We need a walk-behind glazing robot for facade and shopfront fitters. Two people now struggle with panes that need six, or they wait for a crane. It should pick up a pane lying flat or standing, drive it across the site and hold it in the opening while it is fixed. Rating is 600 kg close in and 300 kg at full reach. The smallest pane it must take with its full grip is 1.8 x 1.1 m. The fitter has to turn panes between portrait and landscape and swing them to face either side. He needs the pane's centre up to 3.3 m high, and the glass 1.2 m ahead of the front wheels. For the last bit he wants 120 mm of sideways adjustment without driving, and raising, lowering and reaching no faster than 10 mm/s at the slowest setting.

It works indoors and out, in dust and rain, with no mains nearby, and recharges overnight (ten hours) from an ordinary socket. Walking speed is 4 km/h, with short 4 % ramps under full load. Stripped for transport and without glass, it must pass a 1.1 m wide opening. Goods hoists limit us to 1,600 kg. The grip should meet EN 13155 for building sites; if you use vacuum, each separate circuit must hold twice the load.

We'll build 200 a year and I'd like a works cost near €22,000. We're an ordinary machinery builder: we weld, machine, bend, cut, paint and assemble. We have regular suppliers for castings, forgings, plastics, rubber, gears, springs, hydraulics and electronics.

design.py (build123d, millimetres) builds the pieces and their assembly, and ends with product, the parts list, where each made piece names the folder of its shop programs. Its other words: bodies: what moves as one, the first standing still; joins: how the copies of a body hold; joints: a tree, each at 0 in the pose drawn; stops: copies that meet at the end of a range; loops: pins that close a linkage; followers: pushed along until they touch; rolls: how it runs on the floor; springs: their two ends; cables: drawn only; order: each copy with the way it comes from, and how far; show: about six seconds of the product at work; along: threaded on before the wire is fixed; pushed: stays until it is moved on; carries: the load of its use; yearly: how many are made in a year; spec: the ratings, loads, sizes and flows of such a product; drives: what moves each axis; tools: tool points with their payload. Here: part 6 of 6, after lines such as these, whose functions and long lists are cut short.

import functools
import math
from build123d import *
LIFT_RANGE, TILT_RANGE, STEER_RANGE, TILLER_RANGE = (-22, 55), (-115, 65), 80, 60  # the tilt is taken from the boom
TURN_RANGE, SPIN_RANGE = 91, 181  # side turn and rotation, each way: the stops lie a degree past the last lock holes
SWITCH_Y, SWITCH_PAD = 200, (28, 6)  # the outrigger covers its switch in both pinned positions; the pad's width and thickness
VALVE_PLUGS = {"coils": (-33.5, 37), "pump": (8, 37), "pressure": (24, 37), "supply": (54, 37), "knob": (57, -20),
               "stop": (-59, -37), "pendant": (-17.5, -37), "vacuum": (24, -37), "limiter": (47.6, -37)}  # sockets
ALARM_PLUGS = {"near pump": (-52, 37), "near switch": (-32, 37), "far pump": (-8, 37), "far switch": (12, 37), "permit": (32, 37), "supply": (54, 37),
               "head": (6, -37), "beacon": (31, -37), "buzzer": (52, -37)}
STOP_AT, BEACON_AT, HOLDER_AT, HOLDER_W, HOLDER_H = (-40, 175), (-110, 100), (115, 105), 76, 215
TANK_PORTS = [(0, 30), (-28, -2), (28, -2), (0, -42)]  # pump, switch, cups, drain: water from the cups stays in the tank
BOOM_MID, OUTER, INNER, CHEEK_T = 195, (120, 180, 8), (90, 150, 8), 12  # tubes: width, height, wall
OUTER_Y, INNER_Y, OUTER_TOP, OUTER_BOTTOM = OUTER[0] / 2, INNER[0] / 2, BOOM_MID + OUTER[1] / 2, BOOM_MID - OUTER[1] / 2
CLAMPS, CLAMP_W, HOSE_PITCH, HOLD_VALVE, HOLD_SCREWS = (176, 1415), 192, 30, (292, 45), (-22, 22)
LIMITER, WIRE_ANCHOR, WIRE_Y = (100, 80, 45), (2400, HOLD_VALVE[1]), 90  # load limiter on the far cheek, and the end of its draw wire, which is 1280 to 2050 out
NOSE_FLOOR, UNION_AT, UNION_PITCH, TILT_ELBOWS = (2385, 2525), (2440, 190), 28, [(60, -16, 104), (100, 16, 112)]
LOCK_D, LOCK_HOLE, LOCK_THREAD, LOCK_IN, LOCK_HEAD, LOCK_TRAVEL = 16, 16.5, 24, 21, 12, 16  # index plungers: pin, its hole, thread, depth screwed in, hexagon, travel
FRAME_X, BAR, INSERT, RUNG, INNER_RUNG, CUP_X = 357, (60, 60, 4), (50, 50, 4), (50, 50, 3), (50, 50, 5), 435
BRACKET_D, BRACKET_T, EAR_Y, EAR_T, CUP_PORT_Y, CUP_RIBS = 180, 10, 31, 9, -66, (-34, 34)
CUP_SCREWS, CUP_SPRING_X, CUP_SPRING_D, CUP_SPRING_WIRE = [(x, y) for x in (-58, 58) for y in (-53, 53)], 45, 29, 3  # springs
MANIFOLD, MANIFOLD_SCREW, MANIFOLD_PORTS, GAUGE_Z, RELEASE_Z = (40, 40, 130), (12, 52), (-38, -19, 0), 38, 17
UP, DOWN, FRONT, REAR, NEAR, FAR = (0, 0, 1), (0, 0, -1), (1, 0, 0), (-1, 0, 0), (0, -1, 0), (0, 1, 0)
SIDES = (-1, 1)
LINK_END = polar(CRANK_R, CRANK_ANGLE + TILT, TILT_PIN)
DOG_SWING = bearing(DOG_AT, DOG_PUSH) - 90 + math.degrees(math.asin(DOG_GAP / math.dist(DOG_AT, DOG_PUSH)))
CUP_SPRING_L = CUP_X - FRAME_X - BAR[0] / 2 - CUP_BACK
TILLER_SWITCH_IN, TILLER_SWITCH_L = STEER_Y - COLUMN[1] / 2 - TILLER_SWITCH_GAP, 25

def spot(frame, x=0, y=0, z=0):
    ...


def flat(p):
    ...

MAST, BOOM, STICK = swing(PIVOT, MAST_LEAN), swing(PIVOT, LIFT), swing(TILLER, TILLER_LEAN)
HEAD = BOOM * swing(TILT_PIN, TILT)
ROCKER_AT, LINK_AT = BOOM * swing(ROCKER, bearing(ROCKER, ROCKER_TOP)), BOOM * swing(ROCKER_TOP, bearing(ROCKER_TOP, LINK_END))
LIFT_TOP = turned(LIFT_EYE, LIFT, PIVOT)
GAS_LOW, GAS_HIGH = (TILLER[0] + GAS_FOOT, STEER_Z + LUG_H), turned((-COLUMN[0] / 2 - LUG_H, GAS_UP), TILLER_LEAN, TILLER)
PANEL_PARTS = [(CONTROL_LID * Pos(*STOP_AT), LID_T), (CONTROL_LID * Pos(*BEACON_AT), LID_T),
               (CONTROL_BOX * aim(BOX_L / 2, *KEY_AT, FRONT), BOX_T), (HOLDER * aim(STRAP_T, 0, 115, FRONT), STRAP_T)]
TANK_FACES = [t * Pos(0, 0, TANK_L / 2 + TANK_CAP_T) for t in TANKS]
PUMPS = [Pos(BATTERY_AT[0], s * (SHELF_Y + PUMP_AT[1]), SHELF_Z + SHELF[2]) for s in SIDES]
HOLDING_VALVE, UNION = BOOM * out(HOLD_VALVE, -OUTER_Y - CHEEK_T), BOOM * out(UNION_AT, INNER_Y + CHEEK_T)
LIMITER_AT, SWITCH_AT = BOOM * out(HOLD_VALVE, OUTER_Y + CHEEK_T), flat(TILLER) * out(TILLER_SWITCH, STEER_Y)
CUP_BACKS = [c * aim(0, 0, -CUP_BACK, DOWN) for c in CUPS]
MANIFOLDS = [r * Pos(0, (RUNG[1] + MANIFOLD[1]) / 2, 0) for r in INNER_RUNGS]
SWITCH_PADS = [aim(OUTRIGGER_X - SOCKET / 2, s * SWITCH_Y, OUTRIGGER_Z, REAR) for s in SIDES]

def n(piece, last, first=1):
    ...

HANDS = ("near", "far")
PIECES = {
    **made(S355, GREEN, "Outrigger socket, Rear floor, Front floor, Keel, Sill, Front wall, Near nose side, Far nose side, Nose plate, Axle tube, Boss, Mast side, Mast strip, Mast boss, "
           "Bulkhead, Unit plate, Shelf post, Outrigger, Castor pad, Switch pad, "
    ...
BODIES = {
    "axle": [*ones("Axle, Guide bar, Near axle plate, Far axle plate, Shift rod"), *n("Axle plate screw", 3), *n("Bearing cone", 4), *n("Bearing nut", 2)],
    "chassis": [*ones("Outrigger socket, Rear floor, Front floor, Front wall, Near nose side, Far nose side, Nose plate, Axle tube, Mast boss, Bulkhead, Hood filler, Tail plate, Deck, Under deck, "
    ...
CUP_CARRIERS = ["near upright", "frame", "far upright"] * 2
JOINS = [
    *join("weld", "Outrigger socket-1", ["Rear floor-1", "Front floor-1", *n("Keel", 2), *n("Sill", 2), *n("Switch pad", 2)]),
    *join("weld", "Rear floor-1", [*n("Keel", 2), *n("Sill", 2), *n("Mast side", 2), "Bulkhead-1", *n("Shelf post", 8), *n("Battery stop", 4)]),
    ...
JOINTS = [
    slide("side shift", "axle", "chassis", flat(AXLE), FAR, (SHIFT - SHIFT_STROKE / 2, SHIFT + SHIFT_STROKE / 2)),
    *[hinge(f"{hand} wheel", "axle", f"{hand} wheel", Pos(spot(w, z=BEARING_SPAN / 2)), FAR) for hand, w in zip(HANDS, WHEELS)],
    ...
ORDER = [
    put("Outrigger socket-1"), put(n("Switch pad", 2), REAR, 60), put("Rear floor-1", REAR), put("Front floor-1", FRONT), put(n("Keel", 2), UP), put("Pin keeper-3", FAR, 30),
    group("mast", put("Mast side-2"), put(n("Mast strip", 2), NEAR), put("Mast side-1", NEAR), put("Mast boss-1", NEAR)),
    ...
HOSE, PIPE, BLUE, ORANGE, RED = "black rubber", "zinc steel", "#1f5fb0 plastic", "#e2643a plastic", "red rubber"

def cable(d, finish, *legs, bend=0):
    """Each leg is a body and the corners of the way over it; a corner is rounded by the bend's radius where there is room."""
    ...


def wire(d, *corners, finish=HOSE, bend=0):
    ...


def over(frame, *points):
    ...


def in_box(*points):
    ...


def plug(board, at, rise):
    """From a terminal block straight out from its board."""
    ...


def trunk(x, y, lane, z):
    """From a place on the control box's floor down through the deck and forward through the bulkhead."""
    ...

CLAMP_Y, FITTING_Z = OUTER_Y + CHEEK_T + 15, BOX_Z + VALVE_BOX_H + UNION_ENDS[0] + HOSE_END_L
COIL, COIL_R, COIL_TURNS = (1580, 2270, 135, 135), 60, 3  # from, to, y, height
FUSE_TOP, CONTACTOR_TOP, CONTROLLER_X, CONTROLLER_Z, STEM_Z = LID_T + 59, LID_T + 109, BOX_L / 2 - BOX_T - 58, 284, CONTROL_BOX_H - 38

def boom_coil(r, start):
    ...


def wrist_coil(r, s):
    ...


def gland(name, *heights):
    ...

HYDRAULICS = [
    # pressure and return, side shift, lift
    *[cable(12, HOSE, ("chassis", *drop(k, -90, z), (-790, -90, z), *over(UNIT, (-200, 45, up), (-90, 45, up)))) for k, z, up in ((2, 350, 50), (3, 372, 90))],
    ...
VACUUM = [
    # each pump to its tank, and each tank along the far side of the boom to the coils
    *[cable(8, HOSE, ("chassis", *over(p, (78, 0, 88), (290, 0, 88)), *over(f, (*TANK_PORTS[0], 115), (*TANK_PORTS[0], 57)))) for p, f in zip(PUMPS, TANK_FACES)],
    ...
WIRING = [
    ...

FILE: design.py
    wire(4, *plug(0, VALVE_PLUGS["knob"], 48), *plug(0, (VALVE_PLUGS["pendant"][0] + 7, VALVE_PLUGS["pendant"][1]), 48)[::-1]),
    wire(9, *plug(0, VALVE_PLUGS["pendant"], 40), *in_box((-70, 52, 385)), *gland("pendant", 395, 510), *in_box((-70, 135, 620), (-120, 150, 550), (20, 140, 500), (84, 130, 520), (84, 130, 575)), bend=45),
    cable(6, HOSE, ("chassis", *plug(0, VALVE_PLUGS["limiter"], 34), *in_box((-8, 46, 385)), *gland("limiter", 395, 500), (-1510, 125, 1360)),
          ("boom", *over(BOOM, (-10, 105, 45)), *over(LIMITER_AT, *[(-LIMITER[0] / 2 - r, 0, WIRE_Y - OUTER_Y - CHEEK_T) for r in (90, 10)])), bend=40),
    cable(1.5, "stainless steel", ("boom", spot(BOOM, HOLD_VALVE[0] + LIMITER[0] / 2 + 10, WIRE_Y, WIRE_ANCHOR[1])), ("inner boom", spot(BOOM, WIRE_ANCHOR[0] - 4, WIRE_Y, WIRE_ANCHOR[1]))),
    # alarm board
    wire(6, *plug(1, ALARM_PLUGS["near pump"], 66), *trunk(-102, 78, 88, 450), (-1120, 88, 545), (-1060, -113, 560), *over(PUMPS[0], (-130, 0, 45), (-68, 0, 45))),
    wire(6, *plug(1, ALARM_PLUGS["far pump"], 66), *trunk(-58, 78, 108, 489), *over(PUMPS[1], (-130, 0, 45), (-68, 0, 45))),
    *[wire(5, *plug(1, ALARM_PLUGS[f"{hand} switch"], 66), *trunk(x, 78, y, z), (-1060, y, 590), (-620, y, 590), (-570, across, 590), *over(f, (*TANK_PORTS[1], 95), (*TANK_PORTS[1], 49)))
      for hand, f, x, y, z, across in zip(HANDS, TANK_FACES, (-82, -38), (98, 108), (470, 510), (-230, 190))],
    wire(4, *plug(1, ALARM_PLUGS["permit"], 30), *plug(0, VALVE_PLUGS["vacuum"], 30)[::-1]),
    # the vacuum relay's return runs through the near and the far outrigger switch, whose other cores are crimped together in the box
    wire(4, *plug(1, (ALARM_PLUGS["permit"][0] + 5, ALARM_PLUGS["permit"][1]), 60), *in_box((60, 98, 150)), *trunk(60, 98, 84, 333), (-1060, 66, 296), (-566, 66, 296), (-566, -80, 296),
         *over(SWITCH_PADS[0], (0, -75, 62), (0, 0, 62), (0, 0, SWITCH_PAD[1] + 7 + TILLER_SWITCH_L))),
    wire(4, *plug(0, (VALVE_PLUGS["vacuum"][0] + 5, VALVE_PLUGS["vacuum"][1]), 60), *in_box((52, 98, 120)), *trunk(52, 98, 80, 321), (-1060, 82, 280), (-572, 82, 280),
         *over(SWITCH_PADS[1], (0, -75, 62), (0, 0, 62), (0, 0, SWITCH_PAD[1] + 7 + TILLER_SWITCH_L))),
    wire(5, *plug(1, ALARM_PLUGS["beacon"], 62), *in_box((*BEACON_AT, 362), (*BEACON_AT, STEM_Z))),
    wire(5, *plug(1, ALARM_PLUGS["buzzer"], 50), *gland("buzzer", 385, 490), *in_box((30, HOLDER_AT[1], 555)), *over(PANEL_PARTS[3][0], (0, 0, -38))),
    # the head's lead runs with the far vacuum tube, through its coils, to the alarm switches and the release contacts
    cable(5, HOSE, ("chassis", *plug(1, ALARM_PLUGS["head"], 34), *in_box((-44, 46, 392)), *gland("head", 398, 500), (-1570, 135, 1335)),
          ("boom", *over(BOOM, (-142, 110, 95), (-67, CLAMP_Y, CLAMP_W + 32), (CLAMPS[0] - 60, CLAMP_Y, CLAMP_W + 32), (CLAMPS[1] + 100, CLAMP_Y, CLAMP_W + 32))),
          ("inner boom", *boom_coil(COIL_R - 11, 135), *over(UNION, (-90, -UNION_PITCH / 2, 28), (110, -UNION_PITCH / 2, 28))),
          ("carrier", *over(HEAD, (-10, 113, 10), (50, 104, -160), (120, 42, -178))), ("wrist", *wrist_coil(34, 1)),
          ("frame", *over(HEAD, (288, 222, -178), (288, 222, 83)), *over(MANIFOLDS[1], (-69, 0, 83), (-13, 0, 83))), bend=60),
    cable(5, HOSE, ("frame", *over(MANIFOLDS[1], (13, 0, 83), (39, 0, 83)), *over(MANIFOLDS[0], (39, 0, -83), (39, 0, 83), (13, 0, 83)))),
    *[cable(4, HOSE, ("frame", *over(m, (0, 13, 83), (0, 37, 83), (0, 37, RELEASE_Z + 13)))) for m in MANIFOLDS],
]

CABLES = HYDRAULICS + VACUUM + WIRING
product = {
    "name": "Glazing robot 600 kg",
    "yearly": 200,
    "pieces": PIECES,
    "bodies": BODIES,
    "joins": JOINS,
    "joints": JOINTS,
    "loops": [{"between": [a, b], "at": spot(at), "axis": list(FAR)} for a, b, at in (
        ("lift rod", "boom", flat(LIFT_TOP)), ("link", "carrier", BOOM * flat(LINK_END)), ("tilt rod", "rocker", LINK_AT), ("gas rod", "fork", flat(GAS_LOW)))],
    "stops": [*[{"joint": "steering", "at": -s * STEER_RANGE, "between": ["Steering plate-1", f"Steering stop-{k}"]} for k, s in enumerate(SIDES, 1)],
              {"joint": "tiller", "at": 0, "between": ["Tiller column-1", "Tiller stop-1"]}, {"joint": "tiller", "at": TILLER_RANGE, "between": ["Tiller column-1", "Tiller stop-2"]},
              *[{"joint": "side turn", "at": s * TURN_RANGE, "between": ["Turn lug-1", "Carrier web-1"]} for s in SIDES],
              *[{"joint": "rotation", "at": -s * SPIN_RANGE, "between": ["Stop dog-1", f"Rotation stop-{k}"]} for k, s in enumerate(SIDES, 1)],
              *[{"joint": "stop dog", "at": at, "between": ["Stop dog-1", f"Rotation stop-{k}"]} for k, at in enumerate((0, -2 * DOG_SWING), 1)]],
    "followers": [{"joint": "stop dog", "between": ["Stop dog-1", "Rotation stop-3"], "pushed": True}],
    "springs": [{"copy": f"Cup spring-{2 * k + j}", "from": [f"cup {k + 1}", spot(CUP_BACKS[k], e * CUP_SPRING_X)],
                 "to": [CUP_CARRIERS[k], spot(CUP_BACKS[k], e * CUP_SPRING_X, 0, CUP_SPRING_L)]} for k in range(6) for j, e in enumerate(SIDES, 1)],
    "rolls": {"along": list(FRONT), "wheels": [["near wheel", "Tyre-1"], ["far wheel", "Tyre-2"], ["travel", "Drive tyre-1"]], "driven_by": "travel"},
    # rated at 140 bar, peak at the relief valve's 160 bar; the throttles set these top speeds within the pump's 5 l/min
    # the pendant's knob turns the flow down to 0.1 l/min (lift 3 mm/s at the pane, telescope 1 mm/s); the rest goes to the tank at the load's pressure, and the spools close softly
    # the telescope pushes at 70 bar, peak at its port relief's 75 bar, which keeps the extended rod 3.5 times under its buckling load
    # the cylinders' levers change with the pose: lift and tilt are given with boom and head level, where the load asks most
    # the cylinders' brakes are their holding valves, and the side shift's is its closed-centre valve
    "drives": [{"joint": "travel", "by": ["Drive motor-1", "Drive hub-1"], "rated": 140, "peak": 400, "speed": 424, "brake": True},
               {"joint": "side shift", "by": ["Shift barrel-1", "Shift rod-1"], "rated": 10700, "peak": 12200, "speed": 15, "brake": True},
               {"joint": "lift", "by": ["Lift barrel-1", "Lift rod-1"], "rated": 25400, "peak": 29000, "speed": 2.6, "brake": True},
               {"joint": "telescope", "by": ["Telescope barrel-1", "Telescope rod-1"], "rated": 13700, "peak": 14700, "speed": 42, "brake": True},
               {"joint": "tilt", "by": ["Tilt barrel-1", "Tilt rod-1"], "rated": 3900, "peak": 4400, "speed": 6, "brake": True}],
    "tools": [{"on": "Frame rail-1", "at": spot(HEAD, CUP_X), "payload_kg": 600}],  # 600 kg drawn in, 300 kg at full reach
    "carries": [{"on": n("Cup pad", 6), "newtons": 2950}],  # the rating at full reach, as drawn; the glass hangs by vacuum and friction
    "cables": CABLES,
    "order": ORDER,
    "show": [{"move": {"telescope": -600, "lift": -10, "tilt": 14, "tiller": 35}, "seconds": 1.2},
             {"move": {"travel": 240}, "seconds": 1.2},
             {"move": {"turn lock": LOCK_TRAVEL, "rotation lock": LOCK_TRAVEL, "tiller": 0, "steering": 30}, "seconds": 0.4},
             {"move": {"lift": 32, "tilt": -28, "telescope": 0, "rotation": 90, "steering": 0}, "seconds": 1.8},
             {"move": {"side turn": 45, "side shift": 110}, "seconds": 1},
             {"move": {"side turn": 0, "tilt": 45}, "seconds": 1.2}],
    "spec": {"grams": 1400000, "volts": 24, "watts": 3200,
             "flows": [{"of": "air", "bar": 0.7, "bore": 4, "in": spot(CUP_BACKS[0], 0, -CUP_PORT_Y, -10), "out": spot(CUP_BACKS[0], 0, 24 - CUP_PORT_Y, 25)},
                       {"of": "air", "bar": 0.7, "bore": 4, "in": spot(MANIFOLDS[0], -MANIFOLD[0] / 2 - 17, 0, MANIFOLD_PORTS[0]), "out": spot(MANIFOLDS[0], -24, MANIFOLD[1] / 2 + 17, RELEASE_Z)}]},
}
